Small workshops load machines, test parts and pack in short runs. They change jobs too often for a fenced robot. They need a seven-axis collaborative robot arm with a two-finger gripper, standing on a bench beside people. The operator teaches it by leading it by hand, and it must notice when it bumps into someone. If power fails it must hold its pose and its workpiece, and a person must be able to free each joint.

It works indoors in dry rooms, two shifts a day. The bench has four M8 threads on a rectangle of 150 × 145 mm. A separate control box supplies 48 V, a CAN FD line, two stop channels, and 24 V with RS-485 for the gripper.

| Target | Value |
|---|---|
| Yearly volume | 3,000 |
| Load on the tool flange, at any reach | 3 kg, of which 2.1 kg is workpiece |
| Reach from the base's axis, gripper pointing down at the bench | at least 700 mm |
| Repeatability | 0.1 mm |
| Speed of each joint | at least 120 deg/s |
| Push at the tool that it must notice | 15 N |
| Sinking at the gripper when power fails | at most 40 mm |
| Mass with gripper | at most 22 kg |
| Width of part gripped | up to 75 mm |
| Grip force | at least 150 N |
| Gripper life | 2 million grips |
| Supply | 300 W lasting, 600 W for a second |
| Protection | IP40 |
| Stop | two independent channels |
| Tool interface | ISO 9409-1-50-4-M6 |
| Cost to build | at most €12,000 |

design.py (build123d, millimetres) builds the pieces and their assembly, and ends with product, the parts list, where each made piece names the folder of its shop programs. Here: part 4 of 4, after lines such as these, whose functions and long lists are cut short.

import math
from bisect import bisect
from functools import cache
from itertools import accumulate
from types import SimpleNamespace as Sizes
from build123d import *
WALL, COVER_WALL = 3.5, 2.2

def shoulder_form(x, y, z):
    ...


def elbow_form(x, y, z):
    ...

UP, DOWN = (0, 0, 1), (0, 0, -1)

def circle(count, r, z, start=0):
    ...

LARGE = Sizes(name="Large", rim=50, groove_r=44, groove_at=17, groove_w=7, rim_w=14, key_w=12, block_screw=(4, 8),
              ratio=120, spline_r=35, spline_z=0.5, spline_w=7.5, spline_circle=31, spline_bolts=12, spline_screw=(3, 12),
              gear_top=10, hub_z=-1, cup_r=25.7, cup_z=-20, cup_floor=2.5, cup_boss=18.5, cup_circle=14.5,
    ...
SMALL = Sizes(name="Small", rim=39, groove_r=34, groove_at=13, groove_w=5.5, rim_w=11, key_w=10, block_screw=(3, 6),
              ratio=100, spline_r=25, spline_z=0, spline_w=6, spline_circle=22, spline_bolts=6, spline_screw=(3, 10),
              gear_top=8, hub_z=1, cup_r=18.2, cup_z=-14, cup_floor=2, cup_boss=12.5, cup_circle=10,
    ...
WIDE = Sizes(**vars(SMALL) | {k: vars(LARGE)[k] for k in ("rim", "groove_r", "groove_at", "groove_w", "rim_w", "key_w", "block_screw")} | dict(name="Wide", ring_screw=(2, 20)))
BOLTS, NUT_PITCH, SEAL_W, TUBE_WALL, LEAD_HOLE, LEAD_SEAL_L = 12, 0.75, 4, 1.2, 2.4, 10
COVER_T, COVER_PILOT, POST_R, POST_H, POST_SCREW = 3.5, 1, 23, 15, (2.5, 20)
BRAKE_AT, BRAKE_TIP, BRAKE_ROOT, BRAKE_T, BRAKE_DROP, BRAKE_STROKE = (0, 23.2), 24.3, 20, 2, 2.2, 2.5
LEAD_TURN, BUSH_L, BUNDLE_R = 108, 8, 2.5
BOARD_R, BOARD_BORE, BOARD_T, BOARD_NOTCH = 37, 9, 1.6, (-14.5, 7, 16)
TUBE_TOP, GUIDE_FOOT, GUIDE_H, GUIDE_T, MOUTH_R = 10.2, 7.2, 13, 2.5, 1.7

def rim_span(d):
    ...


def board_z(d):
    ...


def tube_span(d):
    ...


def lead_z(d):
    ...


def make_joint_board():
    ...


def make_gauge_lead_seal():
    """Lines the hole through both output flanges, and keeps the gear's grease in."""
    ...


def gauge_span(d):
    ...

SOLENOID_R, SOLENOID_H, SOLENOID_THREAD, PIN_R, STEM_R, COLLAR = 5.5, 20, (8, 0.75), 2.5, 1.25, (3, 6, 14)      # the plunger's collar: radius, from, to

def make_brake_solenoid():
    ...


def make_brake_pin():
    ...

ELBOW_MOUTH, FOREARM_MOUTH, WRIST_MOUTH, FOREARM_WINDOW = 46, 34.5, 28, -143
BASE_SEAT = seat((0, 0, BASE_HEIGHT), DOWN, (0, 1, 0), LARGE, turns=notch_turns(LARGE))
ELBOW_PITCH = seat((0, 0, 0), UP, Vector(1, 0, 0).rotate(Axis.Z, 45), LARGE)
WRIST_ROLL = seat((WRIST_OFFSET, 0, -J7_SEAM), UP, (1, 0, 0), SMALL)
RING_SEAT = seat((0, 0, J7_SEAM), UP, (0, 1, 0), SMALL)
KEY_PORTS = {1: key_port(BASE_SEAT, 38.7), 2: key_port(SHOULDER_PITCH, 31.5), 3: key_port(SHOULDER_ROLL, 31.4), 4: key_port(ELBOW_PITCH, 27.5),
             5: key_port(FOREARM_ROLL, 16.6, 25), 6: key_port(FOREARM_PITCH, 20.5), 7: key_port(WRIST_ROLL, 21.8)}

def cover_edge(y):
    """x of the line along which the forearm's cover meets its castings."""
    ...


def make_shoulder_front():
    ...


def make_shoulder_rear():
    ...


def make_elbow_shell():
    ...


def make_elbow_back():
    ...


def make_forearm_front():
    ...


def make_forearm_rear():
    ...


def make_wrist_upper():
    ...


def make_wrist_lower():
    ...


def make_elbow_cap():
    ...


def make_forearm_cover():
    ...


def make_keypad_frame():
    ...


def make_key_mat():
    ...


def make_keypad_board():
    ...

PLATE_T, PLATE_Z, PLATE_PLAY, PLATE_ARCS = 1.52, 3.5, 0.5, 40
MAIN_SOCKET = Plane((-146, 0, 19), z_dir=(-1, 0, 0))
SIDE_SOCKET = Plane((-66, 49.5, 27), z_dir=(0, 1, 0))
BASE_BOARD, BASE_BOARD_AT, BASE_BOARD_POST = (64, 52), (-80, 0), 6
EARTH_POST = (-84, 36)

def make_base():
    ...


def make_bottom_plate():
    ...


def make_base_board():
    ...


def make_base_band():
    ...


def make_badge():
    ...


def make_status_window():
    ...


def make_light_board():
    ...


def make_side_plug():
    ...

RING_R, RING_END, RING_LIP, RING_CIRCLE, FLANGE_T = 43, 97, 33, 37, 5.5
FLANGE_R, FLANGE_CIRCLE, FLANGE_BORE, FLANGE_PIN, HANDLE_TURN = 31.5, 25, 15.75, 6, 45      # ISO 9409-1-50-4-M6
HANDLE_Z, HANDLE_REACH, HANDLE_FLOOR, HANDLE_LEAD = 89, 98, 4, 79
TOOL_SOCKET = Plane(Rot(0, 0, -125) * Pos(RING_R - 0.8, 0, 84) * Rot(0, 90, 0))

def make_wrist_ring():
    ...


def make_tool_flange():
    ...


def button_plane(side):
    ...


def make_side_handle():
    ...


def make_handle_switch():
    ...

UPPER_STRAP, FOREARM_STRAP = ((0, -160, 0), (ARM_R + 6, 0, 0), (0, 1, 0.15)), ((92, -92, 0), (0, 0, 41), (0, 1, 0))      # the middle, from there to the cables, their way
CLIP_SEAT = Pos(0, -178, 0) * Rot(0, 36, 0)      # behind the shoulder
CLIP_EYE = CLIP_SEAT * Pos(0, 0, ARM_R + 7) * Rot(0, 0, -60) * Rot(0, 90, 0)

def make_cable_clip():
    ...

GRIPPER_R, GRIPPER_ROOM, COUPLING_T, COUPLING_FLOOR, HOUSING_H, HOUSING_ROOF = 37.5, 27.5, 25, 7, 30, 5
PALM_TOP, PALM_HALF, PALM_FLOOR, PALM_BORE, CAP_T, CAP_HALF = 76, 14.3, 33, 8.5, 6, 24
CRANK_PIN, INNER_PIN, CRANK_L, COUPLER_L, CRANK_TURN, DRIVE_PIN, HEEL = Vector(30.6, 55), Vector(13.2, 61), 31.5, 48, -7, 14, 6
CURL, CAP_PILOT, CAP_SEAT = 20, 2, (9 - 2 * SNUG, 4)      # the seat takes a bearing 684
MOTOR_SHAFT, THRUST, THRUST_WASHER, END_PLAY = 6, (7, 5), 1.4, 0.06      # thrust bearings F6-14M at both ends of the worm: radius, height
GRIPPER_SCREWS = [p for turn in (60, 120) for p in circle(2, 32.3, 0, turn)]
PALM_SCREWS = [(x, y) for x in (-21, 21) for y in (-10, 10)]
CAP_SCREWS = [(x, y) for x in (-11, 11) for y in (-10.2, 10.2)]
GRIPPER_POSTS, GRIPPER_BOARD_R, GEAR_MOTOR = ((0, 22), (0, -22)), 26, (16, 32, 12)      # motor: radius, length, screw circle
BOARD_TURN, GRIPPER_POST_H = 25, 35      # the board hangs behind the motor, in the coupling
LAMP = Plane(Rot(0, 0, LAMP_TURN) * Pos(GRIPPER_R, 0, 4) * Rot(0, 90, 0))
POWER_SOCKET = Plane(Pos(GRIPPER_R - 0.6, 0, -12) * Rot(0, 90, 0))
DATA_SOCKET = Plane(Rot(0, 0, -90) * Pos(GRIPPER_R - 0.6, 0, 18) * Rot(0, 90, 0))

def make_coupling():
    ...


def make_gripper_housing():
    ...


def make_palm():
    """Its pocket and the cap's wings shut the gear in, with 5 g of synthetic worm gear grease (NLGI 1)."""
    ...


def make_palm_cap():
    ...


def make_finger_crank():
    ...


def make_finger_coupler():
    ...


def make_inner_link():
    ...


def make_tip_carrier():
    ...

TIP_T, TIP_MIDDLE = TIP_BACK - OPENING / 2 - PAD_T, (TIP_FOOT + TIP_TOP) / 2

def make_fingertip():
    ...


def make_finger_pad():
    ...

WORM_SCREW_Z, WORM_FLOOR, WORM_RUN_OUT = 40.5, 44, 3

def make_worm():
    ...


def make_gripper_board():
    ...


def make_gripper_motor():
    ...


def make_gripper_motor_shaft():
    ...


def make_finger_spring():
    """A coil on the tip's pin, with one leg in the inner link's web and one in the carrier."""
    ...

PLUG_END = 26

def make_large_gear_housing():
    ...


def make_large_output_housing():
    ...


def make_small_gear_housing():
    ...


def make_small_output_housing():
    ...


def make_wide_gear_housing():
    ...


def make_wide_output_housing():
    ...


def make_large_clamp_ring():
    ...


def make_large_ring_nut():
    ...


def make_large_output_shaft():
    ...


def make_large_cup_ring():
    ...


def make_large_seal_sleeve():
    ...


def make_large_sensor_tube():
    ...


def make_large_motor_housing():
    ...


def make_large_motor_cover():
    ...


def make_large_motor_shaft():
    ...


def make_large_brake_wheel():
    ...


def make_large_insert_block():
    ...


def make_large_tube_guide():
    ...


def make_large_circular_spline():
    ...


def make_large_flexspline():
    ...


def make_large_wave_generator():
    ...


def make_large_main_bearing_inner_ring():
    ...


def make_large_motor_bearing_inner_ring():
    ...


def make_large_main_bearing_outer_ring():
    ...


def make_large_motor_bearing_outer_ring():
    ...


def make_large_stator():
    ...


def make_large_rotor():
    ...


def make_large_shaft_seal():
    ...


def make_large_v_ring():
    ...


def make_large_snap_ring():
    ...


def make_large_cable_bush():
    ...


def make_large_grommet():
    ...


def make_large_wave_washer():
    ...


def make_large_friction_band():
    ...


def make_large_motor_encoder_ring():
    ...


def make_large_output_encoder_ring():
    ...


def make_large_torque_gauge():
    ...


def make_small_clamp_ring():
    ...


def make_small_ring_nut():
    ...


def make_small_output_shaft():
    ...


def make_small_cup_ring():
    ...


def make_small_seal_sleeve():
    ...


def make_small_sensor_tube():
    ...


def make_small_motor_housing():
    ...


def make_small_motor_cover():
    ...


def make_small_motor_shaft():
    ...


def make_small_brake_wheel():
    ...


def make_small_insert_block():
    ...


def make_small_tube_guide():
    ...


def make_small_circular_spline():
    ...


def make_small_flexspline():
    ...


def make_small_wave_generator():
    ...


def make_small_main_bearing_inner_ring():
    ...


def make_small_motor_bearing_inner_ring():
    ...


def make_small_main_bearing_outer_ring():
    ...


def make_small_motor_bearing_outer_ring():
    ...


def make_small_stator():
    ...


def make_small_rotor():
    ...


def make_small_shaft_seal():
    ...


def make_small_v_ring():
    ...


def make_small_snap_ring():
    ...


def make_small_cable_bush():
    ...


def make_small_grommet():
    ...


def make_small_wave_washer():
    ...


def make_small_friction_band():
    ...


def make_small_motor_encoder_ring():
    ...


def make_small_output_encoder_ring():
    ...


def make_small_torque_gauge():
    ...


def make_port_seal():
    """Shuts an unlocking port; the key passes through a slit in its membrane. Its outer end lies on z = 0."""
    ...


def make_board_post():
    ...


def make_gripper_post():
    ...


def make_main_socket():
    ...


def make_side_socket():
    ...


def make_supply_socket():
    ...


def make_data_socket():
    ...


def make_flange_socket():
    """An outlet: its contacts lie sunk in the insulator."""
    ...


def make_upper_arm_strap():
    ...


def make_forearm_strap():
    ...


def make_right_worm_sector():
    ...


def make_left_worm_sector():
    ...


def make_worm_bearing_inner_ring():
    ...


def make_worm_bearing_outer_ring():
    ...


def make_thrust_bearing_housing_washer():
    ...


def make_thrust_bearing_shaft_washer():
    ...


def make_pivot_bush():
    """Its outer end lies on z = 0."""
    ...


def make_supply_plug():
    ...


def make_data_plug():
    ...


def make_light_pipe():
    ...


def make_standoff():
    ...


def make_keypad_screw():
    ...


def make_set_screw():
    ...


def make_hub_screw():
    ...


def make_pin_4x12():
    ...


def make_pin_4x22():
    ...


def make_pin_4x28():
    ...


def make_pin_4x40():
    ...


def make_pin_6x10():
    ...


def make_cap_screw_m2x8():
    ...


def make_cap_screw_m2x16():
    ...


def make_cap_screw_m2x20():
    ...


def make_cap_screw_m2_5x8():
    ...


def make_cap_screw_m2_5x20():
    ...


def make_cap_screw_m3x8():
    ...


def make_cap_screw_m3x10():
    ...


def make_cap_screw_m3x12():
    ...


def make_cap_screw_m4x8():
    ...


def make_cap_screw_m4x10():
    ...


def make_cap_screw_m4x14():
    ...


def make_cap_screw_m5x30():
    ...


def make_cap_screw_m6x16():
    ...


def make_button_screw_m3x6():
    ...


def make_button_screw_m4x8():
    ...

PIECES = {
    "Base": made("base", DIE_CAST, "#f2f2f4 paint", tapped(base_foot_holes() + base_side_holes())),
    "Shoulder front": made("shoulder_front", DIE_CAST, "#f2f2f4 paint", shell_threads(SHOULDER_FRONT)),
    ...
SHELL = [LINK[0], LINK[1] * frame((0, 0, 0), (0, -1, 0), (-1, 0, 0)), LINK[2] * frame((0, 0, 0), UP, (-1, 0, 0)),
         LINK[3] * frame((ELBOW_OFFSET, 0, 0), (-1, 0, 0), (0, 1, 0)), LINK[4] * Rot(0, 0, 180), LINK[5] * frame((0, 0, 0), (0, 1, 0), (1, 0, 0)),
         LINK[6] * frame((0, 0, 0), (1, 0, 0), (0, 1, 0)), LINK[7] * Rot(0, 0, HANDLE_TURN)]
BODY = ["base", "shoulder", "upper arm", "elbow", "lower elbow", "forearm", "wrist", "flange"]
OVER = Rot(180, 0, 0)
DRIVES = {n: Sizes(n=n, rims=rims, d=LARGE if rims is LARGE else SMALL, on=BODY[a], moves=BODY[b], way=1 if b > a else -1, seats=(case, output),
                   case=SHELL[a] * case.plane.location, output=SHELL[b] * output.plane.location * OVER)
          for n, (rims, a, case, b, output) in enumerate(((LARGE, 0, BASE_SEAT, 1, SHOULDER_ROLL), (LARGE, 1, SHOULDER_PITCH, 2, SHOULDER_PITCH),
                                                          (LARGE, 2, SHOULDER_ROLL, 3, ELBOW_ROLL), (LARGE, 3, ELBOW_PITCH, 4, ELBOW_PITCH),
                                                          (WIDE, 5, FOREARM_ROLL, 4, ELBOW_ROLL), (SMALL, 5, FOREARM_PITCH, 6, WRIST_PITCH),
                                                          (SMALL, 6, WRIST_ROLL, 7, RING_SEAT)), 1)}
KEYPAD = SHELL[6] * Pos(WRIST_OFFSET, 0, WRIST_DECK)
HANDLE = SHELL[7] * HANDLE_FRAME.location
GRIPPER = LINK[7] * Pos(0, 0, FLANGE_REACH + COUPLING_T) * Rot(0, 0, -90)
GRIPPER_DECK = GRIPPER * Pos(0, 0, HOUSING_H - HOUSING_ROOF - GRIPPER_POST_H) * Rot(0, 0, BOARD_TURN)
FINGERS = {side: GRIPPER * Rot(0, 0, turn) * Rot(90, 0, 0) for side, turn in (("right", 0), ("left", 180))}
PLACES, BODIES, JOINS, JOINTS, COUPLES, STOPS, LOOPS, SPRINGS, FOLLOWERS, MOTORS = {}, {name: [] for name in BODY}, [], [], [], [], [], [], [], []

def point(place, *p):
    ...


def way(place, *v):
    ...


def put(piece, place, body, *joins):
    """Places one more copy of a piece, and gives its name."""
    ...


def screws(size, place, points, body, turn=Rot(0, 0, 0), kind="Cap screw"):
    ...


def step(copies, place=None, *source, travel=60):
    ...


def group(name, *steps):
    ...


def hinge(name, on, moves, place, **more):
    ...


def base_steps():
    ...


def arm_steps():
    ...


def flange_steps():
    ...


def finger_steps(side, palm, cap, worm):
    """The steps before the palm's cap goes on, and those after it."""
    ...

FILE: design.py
def gripper_steps():
    at, body, roof = GRIPPER, BODY[7], HOUSING_H - HOUSING_ROOF
    above, below = (lambda copies, v=v: step(copies, at, *v, travel=80) for v in (UP, DOWN))
    sideways = lambda piece, plane, *joins: step(put(piece, at * plane.location, body, *joins), at * plane.location, *UP)
    steps = [group("coupling", step(put("Coupling", at, body)), below(put("Pin 6x10", at * Pos(0, FLANGE_CIRCLE, -COUPLING_T - 5), body, ("Coupling-1", "press")))), above("@coupling"),
             above(screws((6, 16), at, circle(4, FLANGE_CIRCLE, COUPLING_FLOOR - COUPLING_T, 45), body)), sideways("Supply socket", POWER_SOCKET)]
    housing, palm = put("Gripper housing", at, body), put("Palm", FINGERS["right"], body)
    motor = [put("Gripper motor", at * Pos(0, 0, roof), body), put("Gripper motor shaft", at * Pos(0, 0, roof), "worm")]
    worm, cap = put("Worm", at, "worm"), put("Palm cap", FINGERS["right"], body)
    bearing = [put("Worm bearing inner ring", at * Pos(0, 0, PALM_TOP - 2), "worm"), put("Worm bearing outer ring", at * Pos(0, 0, PALM_TOP - 2), body, (cap, "press"))]
    lower, upper = ([put("Thrust bearing housing washer", place, body), put("Thrust bearing shaft washer", place * Pos(0, 0, END_PLAY), "worm")]
                    for place in (at * Pos(0, 0, HOUSING_H + 2), at * Pos(0, 0, PALM_TOP - CAP_PILOT) * OVER))
    hinge("worm", body, "worm", at * Pos(0, 0, CRANK_PIN.Y))
    # Both cranks together, through the worm of 48:1 at 50 %, which doesn't surely lock: 210 to 270 N at each pad at the peak.
    # The hardened worm runs greased on bronze, at a friction of 0.07: with two teeth bearing, 330 MPa rated and 450 MPa at the stalled peak.
    # At the first ordered opening after power-up the fingers open onto their stop with a fifth of that torque, and the Hall sensors count from there.
    MOTORS.append({"joint": "right crank", "by": motor, "rated": 10, "peak": 24, "speed": 90})
    (right_crank, right_finger), (left_crank, left_finger) = (finger_steps(side, palm, cap, worm) for side in FINGERS)
    return steps + [group("gripper", step(housing), below(motor), above(screws((2.5, 8), at, circle(4, GEAR_MOTOR[2], HOUSING_H - 2.7, 45), body)), above(lower), above(worm),
                          step(put("Set screw", at * Pos(MOTOR_SHAFT / 2 + 4.5, 0, WORM_SCREW_Z) * Rot(0, 90, 0), "worm"), at, 1, 0, 0),
                          above(palm), below(screws((3, 10), at, [(*p, roof) for p in PALM_SCREWS], body, OVER)), *right_crank, *left_crank,
                          above(upper), group("palm cap", step(cap), below(bearing)), above("@palm cap"), above(screws((2.5, 8), at, [(*p, PALM_TOP + CAP_T - 2.7) for p in CAP_SCREWS], body)),
                          *right_finger, *left_finger, sideways("Light pipe", LAMP, (housing, "glue")), sideways("Data socket", DATA_SOCKET),
                          below([put("Gripper post", GRIPPER_DECK * Pos(*p, GRIPPER_POST_H) * OVER, body) for p in GRIPPER_POSTS]), below(put("Gripper board", GRIPPER_DECK * Pos(0, 0, -BOARD_T), body)),
                          below(screws((2.5, 8), GRIPPER_DECK, [(*p, -BOARD_T) for p in GRIPPER_POSTS], body, OVER))),
                    above("@gripper"), step(screws((5, 30), at, [p + (0, 0, HOUSING_H - 8) for p in GRIPPER_SCREWS], body), at, *UP),
                    sideways("Supply plug", POWER_SOCKET), sideways("Data plug", DATA_SOCKET)]


def port_steps():
    """The shoulder and the upper arm share their castings, so each has one port that it doesn't use."""
    ports = [(0, 1, "Base-1"), *((k, n, f"Shoulder {half}-{k}") for k in (1, 2) for n, half in ((2, "front"), (3, "rear"))), *((k, 4, f"Elbow cap-{k - 2}") for k in (3, 4))]
    ports += [(5, 5, "Forearm front-1"), (5, 6, "Forearm front-1"), (6, 7, "Wrist upper-1")]
    return [step(put("Port seal", place, BODY[k], (wall, "press")), place, *UP, travel=15) for k, n, wall in ports for place in [SHELL[k] * KEY_PORTS[n].location]]


ORDER = [*base_steps(), *arm_steps(), *port_steps(), *flange_steps(), *gripper_steps(),
         step(put("Cable clip", SHELL[1], BODY[1], ("Shoulder front-1", "glue")), SHELL[1] * CLIP_SEAT, *UP),
         {"put": [put("Upper arm strap", SHELL[2], BODY[2], ("Shoulder front-2", "tie"))], "in_place": "wound"},
         {"put": [put("Forearm strap", SHELL[5], BODY[5], ("Forearm front-1", "tie"))], "in_place": "wound"}]


# ---------------------------------------------------------------- wiring
# 48 V, 6 A without end and 12.5 A for a second: from the control box, which keeps the moves within these 600 W, takes the braking energy and, if power fails, holds up until the motors have stopped the arm, through the main socket and
#     the base board's time-lag fuse of 8 A to seven joint boards in a chain. Each pole has two wires and two contacts, which bear 10.7 A. Each board has its own fuse of 5 A
#     and a choke, and its bridge drives its motor: 5 A on J1 to J4, 1.6 A on J5 to J7. Pin 11 earths the base.
# 12 V, 0.5 A on each joint board: gate drivers and brake coil, and on J7 the flange socket, which has a resettable fuse of 0.25 A and an RS-485 pair of its own.
# 5 V and 3.3 V, 0.3 A on each joint board: controller, two encoders, torque gauge, and on J7 keypad and handle.
# 5 V and 3.3 V, 0.4 A on the base board: its controller, the three colours of the status lamps, and one feed for each stop channel.
# 24 V, 1 A with RS-485: the gripper, by two cables of its own that are strapped to the outside of the arm.
# Data: CAN FD at 5 Mbit/s on a twisted pair, terminated in the control box and on J7's board.
# Stop: channels A and B pass the stop device on the side socket (LOOP), run up the arm (FEED), and each passes one contact of the enabling switch (STO). In automatic mode
#     the two poles of the control box's key switch bridge these contacts. STO goes to every joint board, and by the control box's terminals to the gripper's cables.
#     When either falls, the joints brake with their motors; half a second later that channel alone cuts the 12 V of gate drivers and brake coil. The gripper's is cut at once.
#     The base board pulses the channels in turn, and so finds shorts. Before the brakes first lift it drops each for two seconds, and every joint must see its 12 V fall.
BUS = (("+48V", "red"), ("+48V", "red"), ("CANH", "yellow"), ("FEED_A", "brown"), ("STO_A", "orange"),
       ("GND", "black"), ("GND", "black"), ("CANL", "green"), ("FEED_B", "blue"), ("STO_B", "violet"))
BUS_AMPS = (6, 6, 6, 6, 3.6, 2.4, 1.2)
TOOL_LEADS = (("TOOL", "brown"), ("RS_A", "white"), ("GND", "blue"), ("RS_B", "black"))
HANDLE_LEADS = (("FEED_A", "enable.1", "brown"), ("STO_A", "enable.2", "orange"), ("FEED_B", "enable.3", "blue"), ("STO_B", "enable.4", "violet"),
                ("GUIDE", "guide.1", "white"), ("GND", "guide.2", "black"))
GAUGE_LEADS = (("+3V3", "red"), ("TORQUE", "white"), ("GND", "black"))
PHASES = (("U", "red"), ("V", "white"), ("W", "black"))
KEYPAD_LEADS = (("+3V3", "red"), ("GND", "black"), ("SCL", "yellow"), ("SDA", "green"), ("KEYS", "white"))
HALL_LEADS = (("+3V3", "red"), ("GND", "black"), ("HALL1", "yellow"), ("HALL2", "green"), ("HALL3", "blue"))
RIGHT, TIE_R = (1, 0, 0), 14


def plug(board, ref, **more):
    return {"board": board, "ref": ref, **more}


def end(copy, by, place, at, out, row=None, **more):
    return {"on": copy, "by": by, "at": point(place, *at), "out": way(place, *out), **more} | ({"row": way(place, *row)} if row else {})


def socket_pins(copy, place, behind, pitch):
    return end(copy, "solder", place, (0, 0, -behind), DOWN, (0, 1, 0), pitch=pitch)


def led(place, *points):
    return [point(place, *p) for p in points]


def wires(a, b, leads, size, amps):
    return [[net, f"{a}.{pin}", f"{b}.{pin}", f"{size} {colour}", amps] for pin, (net, colour) in enumerate(leads, 1)]


def bus_wires(a, b, amps, plus="+48V"):
    """The two wires of a pole share its current."""
    pins = [(plus if net == "+48V" else net, str(pin), colour) for pin, (net, colour) in enumerate(BUS, 1)]
    size = lambda net, colour: (f"AWG20 flex {colour}", amps / 2) if net in (plus, "GND") else (f"AWG26 flex {colour}", 0.05)
    return {"wires": [[net, f"{a}.{pin}", f"{b}.{pin}", *size(net, colour)] for net, pin, colour in pins if "CAN" not in net],
            "cables": [{"kind": "2x0.14 robot twisted pair", "d": 1.9, "from": a, "to": b, "cores": [[net, pin, pin, colour, 0.05] for net, pin, colour in pins if "CAN" in net]}]}


def deck(j):
    """The top of a joint's board."""
    return j.motor * Pos(0, 0, board_z(j.d) + BOARD_T)


def harness(name, after, *parts):
    merged = {"name": name, "after": after, "ends": {}, "holds": {}, "runs": [], "wires": [], "cables": []}
    for key, value in (item for part in parts for item in part.items()):
        merged[key] = merged[key] | value if isinstance(value, dict) else merged[key] + value
    return {key: value for key, value in merged.items() if value}


def drive_leads(j):
    """The motor's leads leave through the housing's wall and rise through the board's notch; the brake's loop over to their plug."""
    d, side, large = j.d, j.motor * Rot(0, 0, LEAD_TURN) * Pos(0, 0, lead_z(j.d)), j.d is LARGE
    motor = {"ends": {"motor": end(j.stator, "lead", side, (d.stator_r - 1.3, 0, 0), RIGHT, (0, 1, 0), pitch=1.4 if large else 1), "board": plug(j.board, "J3", fitted_in_place=True)},
             "runs": [{"via": ["motor", 90 if large else 85, *led(side, (d.flare_r + 0.5, 0, 0.5), (d.flare_r + 4.5, 0, 7)), *led(deck(j), (-10.5, 30, 0), (-12, 20, 15), (-18, 6, 19)), "board"],
                       "cover": "braid"}],
             "wires": wires("motor", "board", PHASES, *(("AWG20 PTFE", 5) if large else ("AWG26 PTFE", 1.6)))}
    brake = {"ends": {"coil": end(j.solenoid, "lead", j.motor * Pos(*BRAKE_AT, d.case_top + COVER_T), (4.2, 3.6, SOLENOID_H - 1), (0.5, 0.5, 0.7), (-1, 1, 0), pitch=1), "board": plug(j.board, "J4")},
             "runs": [["coil", 26, *led(deck(j), (8.5, 28.5, 10), (10.5, 24, 14)), "board"]], "wires": wires("coil", "board", (("+12V", "red"), ("BRAKE", "blue")), "AWG28 PTFE", 0.17)}
    return [harness(f"J{j.n} motor", j.board, motor), harness(f"J{j.n} brake", j.board, brake)]


def bus_plug(j, ref="J1"):
    """Its contacts go into the housing once the wires are threaded."""
    return plug(j.board, ref, keyed="both bus plugs are wired alike", fitted_in_place=True)


def through_joint(j, source=None):
    """From a joint's board, over the tie on the tube guide, down the sensor tube to the bush; the torque gauge's leads go with the bus."""
    d, spoke, mouth = j.d, deck(j) * Rot(0, 0, 30), j.output * Rot(0, 0, 15) * Pos(0, 0, j.d.cone_z)
    bus, torque, gauge, tie, bush, seal = (f"{name}{j.n}" for name in ("bus", "torque", "gauge", "tie", "bush", "seal"))
    return {"ends": {bus: source or bus_plug(j, "J2"), torque: plug(j.board, "J5", fitted_in_place=True),
                     gauge: end(j.gauge, "lead", mouth, (d.gauge_r + 1.8, 0, gauge_span(d)[0] - d.cone_z), DOWN, (0, 1, 0), pitch=0.7)},
            "holds": {tie: {"tie": j.guide, "at": point(spoke, TIE_R, 0, GUIDE_H + BUNDLE_R + 0.3), "along": way(spoke, *RIGHT)},
                      seal: {"by": j.lead_seal, "at": point(mouth, d.gauge_r + 1.8, 0, LEAD_SEAL_L / 2), "along": way(j.output, *DOWN)},
                      bush: {"by": j.bush, "at": point(j.output, 0, 0, tube_span(d)[0] + BUSH_L / 2), "along": way(j.output, *UP)}},
            "runs": [[bus, 58 if source else 37 if j.rims is WIDE else 43, *led(deck(j), (28, 3, 21), (26, 13, 17)), tie], [torque, 27, *led(deck(j), (27, 12, 15)), tie],
                     [tie, 160 if d is LARGE else 120, *led(spoke, (3, 0, GUIDE_H), (0, 0, -10)), bush],
                     [gauge, gauge_span(d)[0] - d.cone_z - LEAD_SEAL_L / 2, seal, 26 if d is LARGE else 23, *led(mouth, (d.gauge_r / 2 + 1, 0, -5)), bush]],
            "wires": wires(gauge, torque, GAUGE_LEADS, "AWG30 PTFE", 0.01)}


def taped(copy, k, at, along, after=None):
    return {"holds": {"wall": {"by": "tape", "on": copy, "at": point(SHELL[k], *at), "along": way(SHELL[k], *along), "after": after or copy}}}


def on_wall(form, x, y, side):
    """Where a bundle lies on the inside of a half shell, over x, y."""
    return x, y, side * max(z / 10 for z in range(600) if form(x, y, z / 10) < -WALL - BUNDLE_R - 0.3)


def along_link(k, *via):
    return {"runs": [{"via": [point(SHELL[k], *p) if isinstance(p, tuple) else p for p in via], "cover": "ties"}]}


def joint_cable(n, *way_on):
    """Through joint n, and on to the next joint's board."""
    return harness(f"J{n} cable", DRIVES[n].bush, through_joint(DRIVES[n]), *way_on, {"ends": {"next": bus_plug(DRIVES[n + 1])}}, bus_wires(f"bus{n}", "next", BUS_AMPS[n]))


def base_harnesses():
    at, board = SHELL[0], "Base board-1"
    stop = (("LOOP_A", "brown"), ("FEED_A", "white"), ("LOOP_B", "blue"), ("FEED_B", "black"))
    side = at * SIDE_SOCKET.location
    return [harness("Inlet", "Main socket-1", {
                "ends": {"socket": socket_pins("Main socket-1", at * MAIN_SOCKET.location, 9, 2), "board": plug(board, "J1"),
                         "earth": end("Standoff-5", "ring M3", at, (*EARTH_POST, PLATE_Z - PLATE_T + BASE_BOARD_POST), (-1, 0, 0), UP)},
                "runs": [["socket", 90, *led(at, (-122, -8, 24), (-112, -22, 40), (-100, -10, 46)), "board"], ["socket", 90, *led(at, (-122, 6, 24), (-118, 22, 30), (-120, 34, 16)), "earth"]],
                "wires": [["PE", "socket.11", "earth.1", "AWG20 flex green-yellow"]]}, bus_wires("socket", "board", BUS_AMPS[0], "VIN")),
            harness("Stop inlet", "Side socket-1", {
                "ends": {"socket": socket_pins("Side socket-1", side, 9, 2), "board": plug(board, "J3")},
                "runs": [["socket", 85, *led(at, (-68, 22, 34), (-78, 6, 44), (-90, 14, 38)), "board"]], "wires": wires("socket", "board", stop, "AWG26 flex", 0.05)}),
            harness("Stop cable", "Side plug-1", {
                "ends": {"plug": end("Side socket-1", "M12 4", side, (0, 0, 48), UP, drawn="Side plug-1"), "device": {"by": "open", "at": point(at, -150, 210, 3), "out": way(at, 1, -0.4, 0)}},
                "runs": [["plug", 165, *led(at, (-76, 156, 14)), "device"]],
                "cables": [{"kind": "4x0.25 cable", "d": 4.8, "from": "plug", "to": "device", "cores": [[net, str(pin), str(pin), colour, 0.05] for pin, (net, colour) in enumerate(stop, 1)]}]}),
            *(harness(f"Lamp {n}", f"@Status window-{n}", {
                "ends": {"lamp": plug(f"Light board-{n}", "J1"), "board": plug(board, ref, keyed="both lamps are wired alike")},
                "runs": [["lamp", 105, *led(at, (4, 44 * y, 28), (-25, 34 * y, 22), (-54, 22 * y, 30)), "board"]],
                "wires": wires("board", "lamp", (("+5V", "white"), ("RED", "red"), ("GREEN", "green"), ("BLUE", "blue")), "AWG26 flex", 0.12)}) for n, ref, y in ((1, "J4", 1), (2, "J5", -1))),
            harness("Base cable", "@J1 drive", {
                "ends": {"base": plug(board, "J2"), "next": bus_plug(DRIVES[1])},
                "runs": [["base", 125, *led(at, (-52, -4, 38), (-34, -14, 20), (-14, 2, 16), (-16, 16, 36)), "next"]]}, bus_wires("base", "next", BUS_AMPS[0]))]


def arm_harnesses():
    handle = [HANDLE * button_plane(side).location for side in (1, -1)]
    inline = lambda n, other, side: {"ends": {"pair": {"by": "Nano-Fit 2x5", "at": point(SHELL[4], 82, -54, 17), "out": way(SHELL[4], Vector(-0.8, 0.3, 0.5) * side), "body": BODY[4],
                                                       "mates": f"J{other} cable.pair", "after": "@J5 drive", "fitted_in_place": True}}} | bus_wires(f"bus{n}", "pair", BUS_AMPS[4])
    shoulder, elbow = on_wall(shoulder_form, 45, -66, -1), on_wall(elbow_form, 52, -42, 1)
    return [joint_cable(1, taped("Shoulder rear-1", 1, shoulder, (0.7, 0.7, 0)), along_link(1, "bush1", 98, (6, -108, -6), "wall", 130, (78, -38, -26), (100, -14, -20), (104, 6, -19), "next")),
            joint_cable(2, taped("Shoulder rear-2", 2, shoulder, (0.7, 0.7, 0)), along_link(2, "bush2", 105, (82, -8, -4), (76, -36, -24), "wall", 95, (28, -80, -10), (22, -86, 16), "next")),
            joint_cable(3, taped("Elbow shell-1", 3, elbow, (-0.8, 0.5, 0.25)), along_link(3, "bush3", 70, (78, -46, 14), "wall", 118, (30, -30, 58), (29, -28, 84), (26, -12, 100), "next")),
            harness("J4 cable", DRIVES[4].bush, through_joint(DRIVES[4]), inline(4, 5, 1), taped("Elbow shell-2", 4, elbow, (-0.8, 0.5, 0.25)),
                    along_link(4, "bush4", 110, (10, -10, 84), (26, -26, 68), "wall", 40, "pair")),
            harness("J5 cable", DRIVES[5].bush, through_joint(DRIVES[5]), inline(5, 4, -1), along_link(4, "bush5", 58, (88, -76, 0), (104, -68, 2), "pair")),
            harness("Forearm cable", "@J6 drive", {"ends": {"from": bus_plug(DRIVES[5]), "next": bus_plug(DRIVES[6])}}, bus_wires("from", "next", BUS_AMPS[5]),
                    taped("Forearm rear-1", 5, (cover_edge(-95) + BUNDLE_R + 0.2, -95, -6), (0.19, 1, 0), "@J6 drive"),
                    along_link(5, "from", 145, (32, -172, -12), (60, -160, -3), (84, FOREARM_WINDOW, -3), "wall", 135, (108, -66, -2), (109, -20, -6), (106, 8, -16), "next")),
            joint_cable(6, along_link(6, "bush6", 150, (6, -34, 0), (22, -33, 2), (36, -26, 6), (48, -18, 16), (64, -18, 26), (92, -20, 36), "next")),
            harness("J7 cable", DRIVES[7].bush, through_joint(DRIVES[7], plug(DRIVES[7].board, "J8", fitted_in_place=True)), {
                "ends": {"tool": socket_pins("Flange socket-1", SHELL[7] * TOOL_SOCKET.location, 6, 2), "handle": plug(DRIVES[7].board, "J7", fitted_in_place=True),
                         **{name: end(f"Handle switch-{n}", "solder", place, (-7, 0, 0), DOWN, (0, 1, 0), pitch=2) for n, (name, place) in enumerate(zip(("enable", "guide"), handle), 1)}},
                "holds": {"fork": {"at": point(SHELL[7], 25, 0, 86), "along": way(SHELL[7], 0.7, 0, -0.7)}},
                "runs": [["handle", 100, *led(deck(DRIVES[7]), (4, -20, 24), (28, -8, 26), (28, 13, 18)), "tie7"],
                         ["bush7", 100, *led(SHELL[7] * Rot(0, 0, -125), (-3, -7, 93), (-10, -24, 88), (8, -28, 84), (22, -14, 84)), "tool"],
                         ["bush7", 32, *led(SHELL[7], (7, 0, 93), (18, 0, 92)), "fork"],
                         *(["fork", 85, *led(SHELL[7], (RING_R - 3, side, HANDLE_LEAD), (58, 3 * side, 76), (76, 3 * side, 80)), name] for name, side in (("enable", -1), ("guide", 1)))],
                "wires": wires("bus7", "tool", TOOL_LEADS, "AWG26 flex", 0.25)
                + [[net, f"handle.{pin}", to, f"AWG28 flex {colour}", 0.01] for pin, (net, to, colour) in enumerate(HANDLE_LEADS, 1)]}),
            harness("Keypad cable", "Wrist upper-1", {
                "ends": {"joint": plug(DRIVES[7].board, "J6"), "keypad": plug("Keypad board-1", "J1")},
                "runs": [["joint", 115, *led(KEYPAD, (4, -28, -24), (-14, -16, -14), (-16, 8, -14), (4, 16, -14)), "keypad"]], "wires": wires("joint", "keypad", KEYPAD_LEADS, "AWG28 PTFE", 0.01)})]


def gripper_harnesses():
    board, at = "Gripper board-1", GRIPPER_DECK
    supply, data = (("VIN", "brown"), ("GND", "blue"), ("STO_A", "black")), (("STO_B", "brown"), ("RS_A", "white"), ("GND", "blue"), ("RS_B", "black"))
    m8 = {3: (1, 3, 4), 4: (1, 2, 3, 4)}      # pins of IEC 61076-2-104
    power_socket, data_socket = (GRIPPER * plane.location for plane in (POWER_SOCKET, DATA_SOCKET))
    motor_end = lambda turn: end("Gripper motor-1", "lead", at * Rot(0, 0, turn), (GEAR_MOTOR[0], 0, 17), RIGHT, UP, pitch=1)
    cable = lambda kind, d, start, leads, amps, before: {"kind": kind, "d": d, "from": start, "to": "control",
                                                         "cores": [[net, str(m8[len(leads)][k]), str(before + k + 1), colour, amps] for k, (net, colour) in enumerate(leads)]}
    return [harness("Gripper motor", "Gripper post-2", {
                "ends": {"motor": motor_end(40), "board": plug(board, "J3", keyed="it lies on the board's other face than the supply's, and its housing is red")}, "runs": [["motor", 68, *led(at, (21, 8, 19), (19, -9, 19), (12, -18, 15), (19, -8, 13)), "board"]],
                "wires": wires("motor", "board", PHASES, "AWG26 PTFE", 1.7)}),
            harness("Gripper Hall sensors", "Gripper post-2", {
                "ends": {"motor": motor_end(210), "board": plug(board, "J4")}, "runs": [["motor", 68, *led(at, (-20, -3, 18), (-17, 10, 18), (-10, 17, 14), (-18, 8, 11)), "board"]],
                "wires": wires("motor", "board", HALL_LEADS, "AWG30 PTFE", 0.01)}),
            harness("Gripper data", "Data socket-1", {
                "ends": {"socket": socket_pins("Data socket-1", data_socket, 6, 1.6), "board": plug(board, "J2")},
                "runs": [["socket", 66, *led(at, (-16, -18, 28), (-23, -3, 23), (-24, 1, 14), (-18, -15, 12)), "board"]], "wires": wires("socket", "board", data, "AWG28 PTFE", 0.05)}),
            harness("Gripper supply", "Supply socket-1", {
                "ends": {"socket": socket_pins("Supply socket-1", power_socket, 6, 2), "board": plug(board, "J1")},
                "runs": [["socket", 90, *led(GRIPPER, (20, -2, -15.5), (6, -15, -15.5), (-6, -16, -15.5), (2, -8, -16), (5, -1, -23), (1, 0, -28)), "board"]],
                "wires": [[net, f"socket.{m8[3][k]}", f"board.{k + 1}", f"AWG24 flex {colour}", 1] for k, (net, colour) in enumerate(supply)]}),
            harness("Gripper cables", None, {
                "ends": {"power": end("Supply socket-1", "M8 3", power_socket, (0, 0, PLUG_END), UP, drawn="Supply plug-1"),
                         "data": end("Data socket-1", "M8 4", data_socket, (0, 0, PLUG_END), UP, drawn="Data plug-1"),
                         "control": {"by": "open", "at": [-140, 135, 0], "out": [-0.45, 0.7, 0.55]}},
                "holds": {"wrist": {"at": [-18, -507, 372], "along": [0.5, 0.5, -0.6]},
                          "shoulder": {"by": "Cable clip-1", "at": point(SHELL[1] * CLIP_EYE, 0, 0, 0), "along": way(SHELL[1] * CLIP_EYE, *UP)},
                          **{name: {"by": f"{name} strap-1", "at": point(SHELL[k], Vector(middle) + loop), "along": way(SHELL[k], *along)}
                             for name, k, (middle, loop, along) in (("Forearm", 5, FOREARM_STRAP), ("Upper arm", 2, UPPER_STRAP))}},
                "runs": [["power", 62, "wrist"], ["data", 215, [-155, -470, 335], [-110, -465, 345], [-65, -505, 370], "wrist"],
                         {"via": ["wrist", 425, [5, -480, 335], [25, -440, 300], [30, -395, 305], [5, -380, 380], [-25, -385, 460], "Forearm",
                                  645, [-55, -295, 490], [-75, -255, 435], [-135, -230, 360], [-140, -175, 405], [-110, -130, 460], [-85, -95, 485], "Upper arm",
                                  485, [-30, -80, 430], [10, -135, 365], [30, -130, 315], [28, -88, 272], [45, -45, 222], [66, -5, 190], "shoulder",
                                  510, [10, 70, 140], [-70, 135, 130], [-150, 205, 115], [-180, 205, 50], "control"], "cover": "ties"}],
                "cables": [cable("3x0.34 robot cable", 4.5, "power", supply, 1, 0), cable("4x0.08 screened robot cable", 3.6, "data", data, 0.05, len(supply))]})]


HARNESSES = [*(lead for j in DRIVES.values() for lead in drive_leads(j)), *base_harnesses(), *arm_harnesses(), *gripper_harnesses()]


def limit(at, r, size):
    return {"features": [{"at": list(at), "d": round(2 * r, 2), "size": size}]}


# The closed seats and the rims that they are shrunk onto grip by 0.04 to 0.08.
LIMITS_OF_SIZE = ({name: limit(point(s.plane.location, 0, 0, s.d.groove_at), s.bore, "JS6")
                   for name, s in (("Base", BASE_SEAT), ("Elbow shell", ELBOW_PITCH), ("Wrist lower", WRIST_ROLL), ("Wrist ring", RING_SEAT))}
                  | {f"{d.name} {name} housing": limit((0, 0, side * (rim_span(d)[1] - 1.5)), d.rim, "js6") for d in (LARGE, SMALL) for name, side in (("gear", 1), ("output", -1))})


def copies(name, piece):
    return [place * piece for place in PLACES[name]]


if __name__ == "__main__":
    assembly = Compound(children=[
        *copies("Base", make_base()),  # Base
        *copies("Shoulder front", make_shoulder_front()),  # Shoulder front
        *copies("Shoulder rear", make_shoulder_rear()),  # Shoulder rear
        *copies("Elbow shell", make_elbow_shell()),  # Elbow shell
        *copies("Elbow back", make_elbow_back()),  # Elbow back
        *copies("Forearm front", make_forearm_front()),  # Forearm front
        *copies("Forearm rear", make_forearm_rear()),  # Forearm rear
        *copies("Wrist upper", make_wrist_upper()),  # Wrist upper
        *copies("Wrist lower", make_wrist_lower()),  # Wrist lower
        *copies("Elbow cap", make_elbow_cap()),  # Elbow cap
        *copies("Forearm cover", make_forearm_cover()),  # Forearm cover
        *copies("Keypad frame", make_keypad_frame()),  # Keypad frame
        *copies("Side handle", make_side_handle()),  # Side handle
        *copies("Badge", make_badge()),  # Badge
        *copies("Base band", make_base_band()),  # Base band
        *copies("Status window", make_status_window()),  # Status window
        *copies("Key mat", make_key_mat()),  # Key mat
        *copies("Bottom plate", make_bottom_plate()),  # Bottom plate
        *copies("Base board", make_base_board()),  # Base board
        *copies("Light board", make_light_board()),  # Light board
        *copies("Joint board", make_joint_board()),  # Joint board
        *copies("Keypad board", make_keypad_board()),  # Keypad board
        *copies("Gripper board", make_gripper_board()),  # Gripper board
        *copies("Wrist ring", make_wrist_ring()),  # Wrist ring
        *copies("Tool flange", make_tool_flange()),  # Tool flange
        *copies("Large gear housing", make_large_gear_housing()),  # Large gear housing
        *copies("Large output housing", make_large_output_housing()),  # Large output housing
        *copies("Small gear housing", make_small_gear_housing()),  # Small gear housing
        *copies("Small output housing", make_small_output_housing()),  # Small output housing
        *copies("Wide gear housing", make_wide_gear_housing()),  # Wide gear housing
        *copies("Wide output housing", make_wide_output_housing()),  # Wide output housing
        *copies("Large clamp ring", make_large_clamp_ring()),  # Large clamp ring
        *copies("Large ring nut", make_large_ring_nut()),  # Large ring nut

        *copies("Large output shaft", make_large_output_shaft()),  # Large output shaft
        *copies("Large cup ring", make_large_cup_ring()),  # Large cup ring
        *copies("Large seal sleeve", make_large_seal_sleeve()),  # Large seal sleeve
        *copies("Large sensor tube", make_large_sensor_tube()),  # Large sensor tube
        *copies("Large motor housing", make_large_motor_housing()),  # Large motor housing
        *copies("Large motor cover", make_large_motor_cover()),  # Large motor cover
        *copies("Large motor shaft", make_large_motor_shaft()),  # Large motor shaft
        *copies("Large brake wheel", make_large_brake_wheel()),  # Large brake wheel
        *copies("Large insert block", make_large_insert_block()),  # Large insert block
        *copies("Large tube guide", make_large_tube_guide()),  # Large tube guide
        *copies("Large circular spline", make_large_circular_spline()),  # Large circular spline
        *copies("Large flexspline", make_large_flexspline()),  # Large flexspline
        *copies("Large wave generator", make_large_wave_generator()),  # Large wave generator
        *copies("Large main bearing inner ring", make_large_main_bearing_inner_ring()),  # Large main bearing inner ring
        *copies("Large motor bearing inner ring", make_large_motor_bearing_inner_ring()),  # Large motor bearing inner ring
        *copies("Large main bearing outer ring", make_large_main_bearing_outer_ring()),  # Large main bearing outer ring
        *copies("Large motor bearing outer ring", make_large_motor_bearing_outer_ring()),  # Large motor bearing outer ring
        *copies("Large stator", make_large_stator()),  # Large stator
        *copies("Large rotor", make_large_rotor()),  # Large rotor
        *copies("Large shaft seal", make_large_shaft_seal()),  # Large shaft seal
        *copies("Large V ring", make_large_v_ring()),  # Large V ring
        *copies("Large snap ring", make_large_snap_ring()),  # Large snap ring
        *copies("Large cable bush", make_large_cable_bush()),  # Large cable bush
        *copies("Large grommet", make_large_grommet()),  # Large grommet
        *copies("Large wave washer", make_large_wave_washer()),  # Large wave washer
        *copies("Large friction band", make_large_friction_band()),  # Large friction band
        *copies("Large motor encoder ring", make_large_motor_encoder_ring()),  # Large motor encoder ring
        *copies("Large output encoder ring", make_large_output_encoder_ring()),  # Large output encoder ring
        *copies("Large torque gauge", make_large_torque_gauge()),  # Large torque gauge
        *copies("Small clamp ring", make_small_clamp_ring()),  # Small clamp ring
        *copies("Small ring nut", make_small_ring_nut()),  # Small ring nut
        *copies("Small output shaft", make_small_output_shaft()),  # Small output shaft
        *copies("Small cup ring", make_small_cup_ring()),  # Small cup ring
        *copies("Small seal sleeve", make_small_seal_sleeve()),  # Small seal sleeve
        *copies("Small sensor tube", make_small_sensor_tube()),  # Small sensor tube
        *copies("Small motor housing", make_small_motor_housing()),  # Small motor housing
        *copies("Small motor cover", make_small_motor_cover()),  # Small motor cover
        *copies("Small motor shaft", make_small_motor_shaft()),  # Small motor shaft
        *copies("Small brake wheel", make_small_brake_wheel()),  # Small brake wheel
        *copies("Small insert block", make_small_insert_block()),  # Small insert block
        *copies("Small tube guide", make_small_tube_guide()),  # Small tube guide
        *copies("Small circular spline", make_small_circular_spline()),  # Small circular spline
        *copies("Small flexspline", make_small_flexspline()),  # Small flexspline
        *copies("Small wave generator", make_small_wave_generator()),  # Small wave generator
        *copies("Small main bearing inner ring", make_small_main_bearing_inner_ring()),  # Small main bearing inner ring
        *copies("Small motor bearing inner ring", make_small_motor_bearing_inner_ring()),  # Small motor bearing inner ring
        *copies("Small main bearing outer ring", make_small_main_bearing_outer_ring()),  # Small main bearing outer ring
        *copies("Small motor bearing outer ring", make_small_motor_bearing_outer_ring()),  # Small motor bearing outer ring
        *copies("Small stator", make_small_stator()),  # Small stator
        *copies("Small rotor", make_small_rotor()),  # Small rotor
        *copies("Small shaft seal", make_small_shaft_seal()),  # Small shaft seal
        *copies("Small V ring", make_small_v_ring()),  # Small V ring
        *copies("Small snap ring", make_small_snap_ring()),  # Small snap ring
        *copies("Small cable bush", make_small_cable_bush()),  # Small cable bush
        *copies("Small grommet", make_small_grommet()),  # Small grommet
        *copies("Small wave washer", make_small_wave_washer()),  # Small wave washer
        *copies("Small friction band", make_small_friction_band()),  # Small friction band
        *copies("Small motor encoder ring", make_small_motor_encoder_ring()),  # Small motor encoder ring
        *copies("Small output encoder ring", make_small_output_encoder_ring()),  # Small output encoder ring
        *copies("Small torque gauge", make_small_torque_gauge()),  # Small torque gauge
        *copies("Brake solenoid", make_brake_solenoid()),  # Brake solenoid
        *copies("Brake pin", make_brake_pin()),  # Brake pin
        *copies("Gauge lead seal", make_gauge_lead_seal()),  # Gauge lead seal
        *copies("Port seal", make_port_seal()),  # Port seal
        *copies("Board post", make_board_post()),  # Board post
        *copies("Gripper post", make_gripper_post()),  # Gripper post
        *copies("Main socket", make_main_socket()),  # Main socket
        *copies("Side socket", make_side_socket()),  # Side socket
        *copies("Side plug", make_side_plug()),  # Side plug
        *copies("Supply socket", make_supply_socket()),  # Supply socket
        *copies("Data socket", make_data_socket()),  # Data socket
        *copies("Flange socket", make_flange_socket()),  # Flange socket
        *copies("Handle switch", make_handle_switch()),  # Handle switch
        *copies("Upper arm strap", make_upper_arm_strap()),  # Upper arm strap
        *copies("Forearm strap", make_forearm_strap()),  # Forearm strap
        *copies("Cable clip", make_cable_clip()),  # Cable clip
        *copies("Coupling", make_coupling()),  # Coupling
        *copies("Gripper housing", make_gripper_housing()),  # Gripper housing
        *copies("Palm", make_palm()),  # Palm
        *copies("Palm cap", make_palm_cap()),  # Palm cap
        *copies("Finger crank", make_finger_crank()),  # Finger crank
        *copies("Finger coupler", make_finger_coupler()),  # Finger coupler
        *copies("Inner link", make_inner_link()),  # Inner link
        *copies("Tip carrier", make_tip_carrier()),  # Tip carrier
        *copies("Fingertip", make_fingertip()),  # Fingertip
        *copies("Finger pad", make_finger_pad()),  # Finger pad
        *copies("Worm", make_worm()),  # Worm
        *copies("Right worm sector", make_right_worm_sector()),  # Right worm sector
        *copies("Left worm sector", make_left_worm_sector()),  # Left worm sector
        *copies("Gripper motor", make_gripper_motor()),  # Gripper motor
        *copies("Gripper motor shaft", make_gripper_motor_shaft()),  # Gripper motor shaft
        *copies("Worm bearing inner ring", make_worm_bearing_inner_ring()),  # Worm bearing inner ring
        *copies("Worm bearing outer ring", make_worm_bearing_outer_ring()),  # Worm bearing outer ring
        *copies("Thrust bearing housing washer", make_thrust_bearing_housing_washer()),  # Thrust bearing housing washer
        *copies("Thrust bearing shaft washer", make_thrust_bearing_shaft_washer()),  # Thrust bearing shaft washer
        *copies("Pivot bush", make_pivot_bush()),  # Pivot bush
        *copies("Finger spring", make_finger_spring()),  # Finger spring
        *copies("Supply plug", make_supply_plug()),  # Supply plug
        *copies("Data plug", make_data_plug()),  # Data plug
        *copies("Light pipe", make_light_pipe()),  # Light pipe
        *copies("Standoff", make_standoff()),  # Standoff
        *copies("Keypad screw", make_keypad_screw()),  # Keypad screw
        *copies("Set screw", make_set_screw()),  # Set screw
        *copies("Hub screw", make_hub_screw()),  # Hub screw
        *copies("Pin 4x12", make_pin_4x12()),  # Pin 4x12
        *copies("Pin 4x22", make_pin_4x22()),  # Pin 4x22
        *copies("Pin 4x28", make_pin_4x28()),  # Pin 4x28
        *copies("Pin 4x40", make_pin_4x40()),  # Pin 4x40
        *copies("Pin 6x10", make_pin_6x10()),  # Pin 6x10
        *copies("Cap screw M2x8", make_cap_screw_m2x8()),  # Cap screw M2x8
        *copies("Cap screw M2x16", make_cap_screw_m2x16()),  # Cap screw M2x16
        *copies("Cap screw M2x20", make_cap_screw_m2x20()),  # Cap screw M2x20
        *copies("Cap screw M2.5x8", make_cap_screw_m2_5x8()),  # Cap screw M2.5x8
        *copies("Cap screw M2.5x20", make_cap_screw_m2_5x20()),  # Cap screw M2.5x20
        *copies("Cap screw M3x8", make_cap_screw_m3x8()),  # Cap screw M3x8
        *copies("Cap screw M3x10", make_cap_screw_m3x10()),  # Cap screw M3x10
        *copies("Cap screw M3x12", make_cap_screw_m3x12()),  # Cap screw M3x12
        *copies("Cap screw M4x8", make_cap_screw_m4x8()),  # Cap screw M4x8
        *copies("Cap screw M4x10", make_cap_screw_m4x10()),  # Cap screw M4x10
        *copies("Cap screw M4x14", make_cap_screw_m4x14()),  # Cap screw M4x14
        *copies("Cap screw M5x30", make_cap_screw_m5x30()),  # Cap screw M5x30
        *copies("Cap screw M6x16", make_cap_screw_m6x16()),  # Cap screw M6x16
        *copies("Button screw M3x6", make_button_screw_m3x6()),  # Button screw M3x6
        *copies("Button screw M4x8", make_button_screw_m4x8()),  # Button screw M4x8
    ])

    product = {
        "name": "Seven-axis collaborative robot arm with two-finger gripper",
        "yearly": 3000,
        "pieces": PIECES, "bodies": BODIES, "joins": JOINS, "joints": JOINTS, "stops": STOPS, "loops": LOOPS, "couples": COUPLES, "springs": SPRINGS,
        "followers": FOLLOWERS, "drives": MOTORS, "harnesses": HARNESSES, "order": ORDER,
        # 3 kg at the flange, of which the gripper takes 0.9
        "tools": [{"on": "Palm cap-1", "at": point(GRIPPER, 0, 0, TIP_MIDDLE), "payload_kg": 2.1}],
        "stands": False, "mounted": ["Base-1"],
        "tolerances": LIMITS_OF_SIZE,
        # The arm's 18 kg and the gripper's 0.9
        "spec": {"grams": 18900, "volts": 48, "watts": 300, "ip": 40, "mates": [["Tool flange-1", "PCD 50"]]},
        "show": [{"move": {"J1": 20, "J2": 22, "J3": -25, "J4": -8, "J5": -12, "J6": 18, "J7": 30}, "seconds": 1.5},
                 {"move": {"right crank": 36}, "seconds": 0.6},
                 {"move": {"J1": 89, "J2": -25, "J3": -81, "J4": 10, "J5": 26, "J6": -20, "J7": 60}, "seconds": 1.6},
                 {"move": {"J1": 130, "J2": 5, "J3": -81, "J4": -5, "J5": 26, "J6": 23, "J7": 150}, "seconds": 1.4},
                 {"move": {"right crank": 0}, "seconds": 0.6},
                 {"move": {f"J{n}": 0 for n in DRIVES}, "seconds": 1.8}],
    }
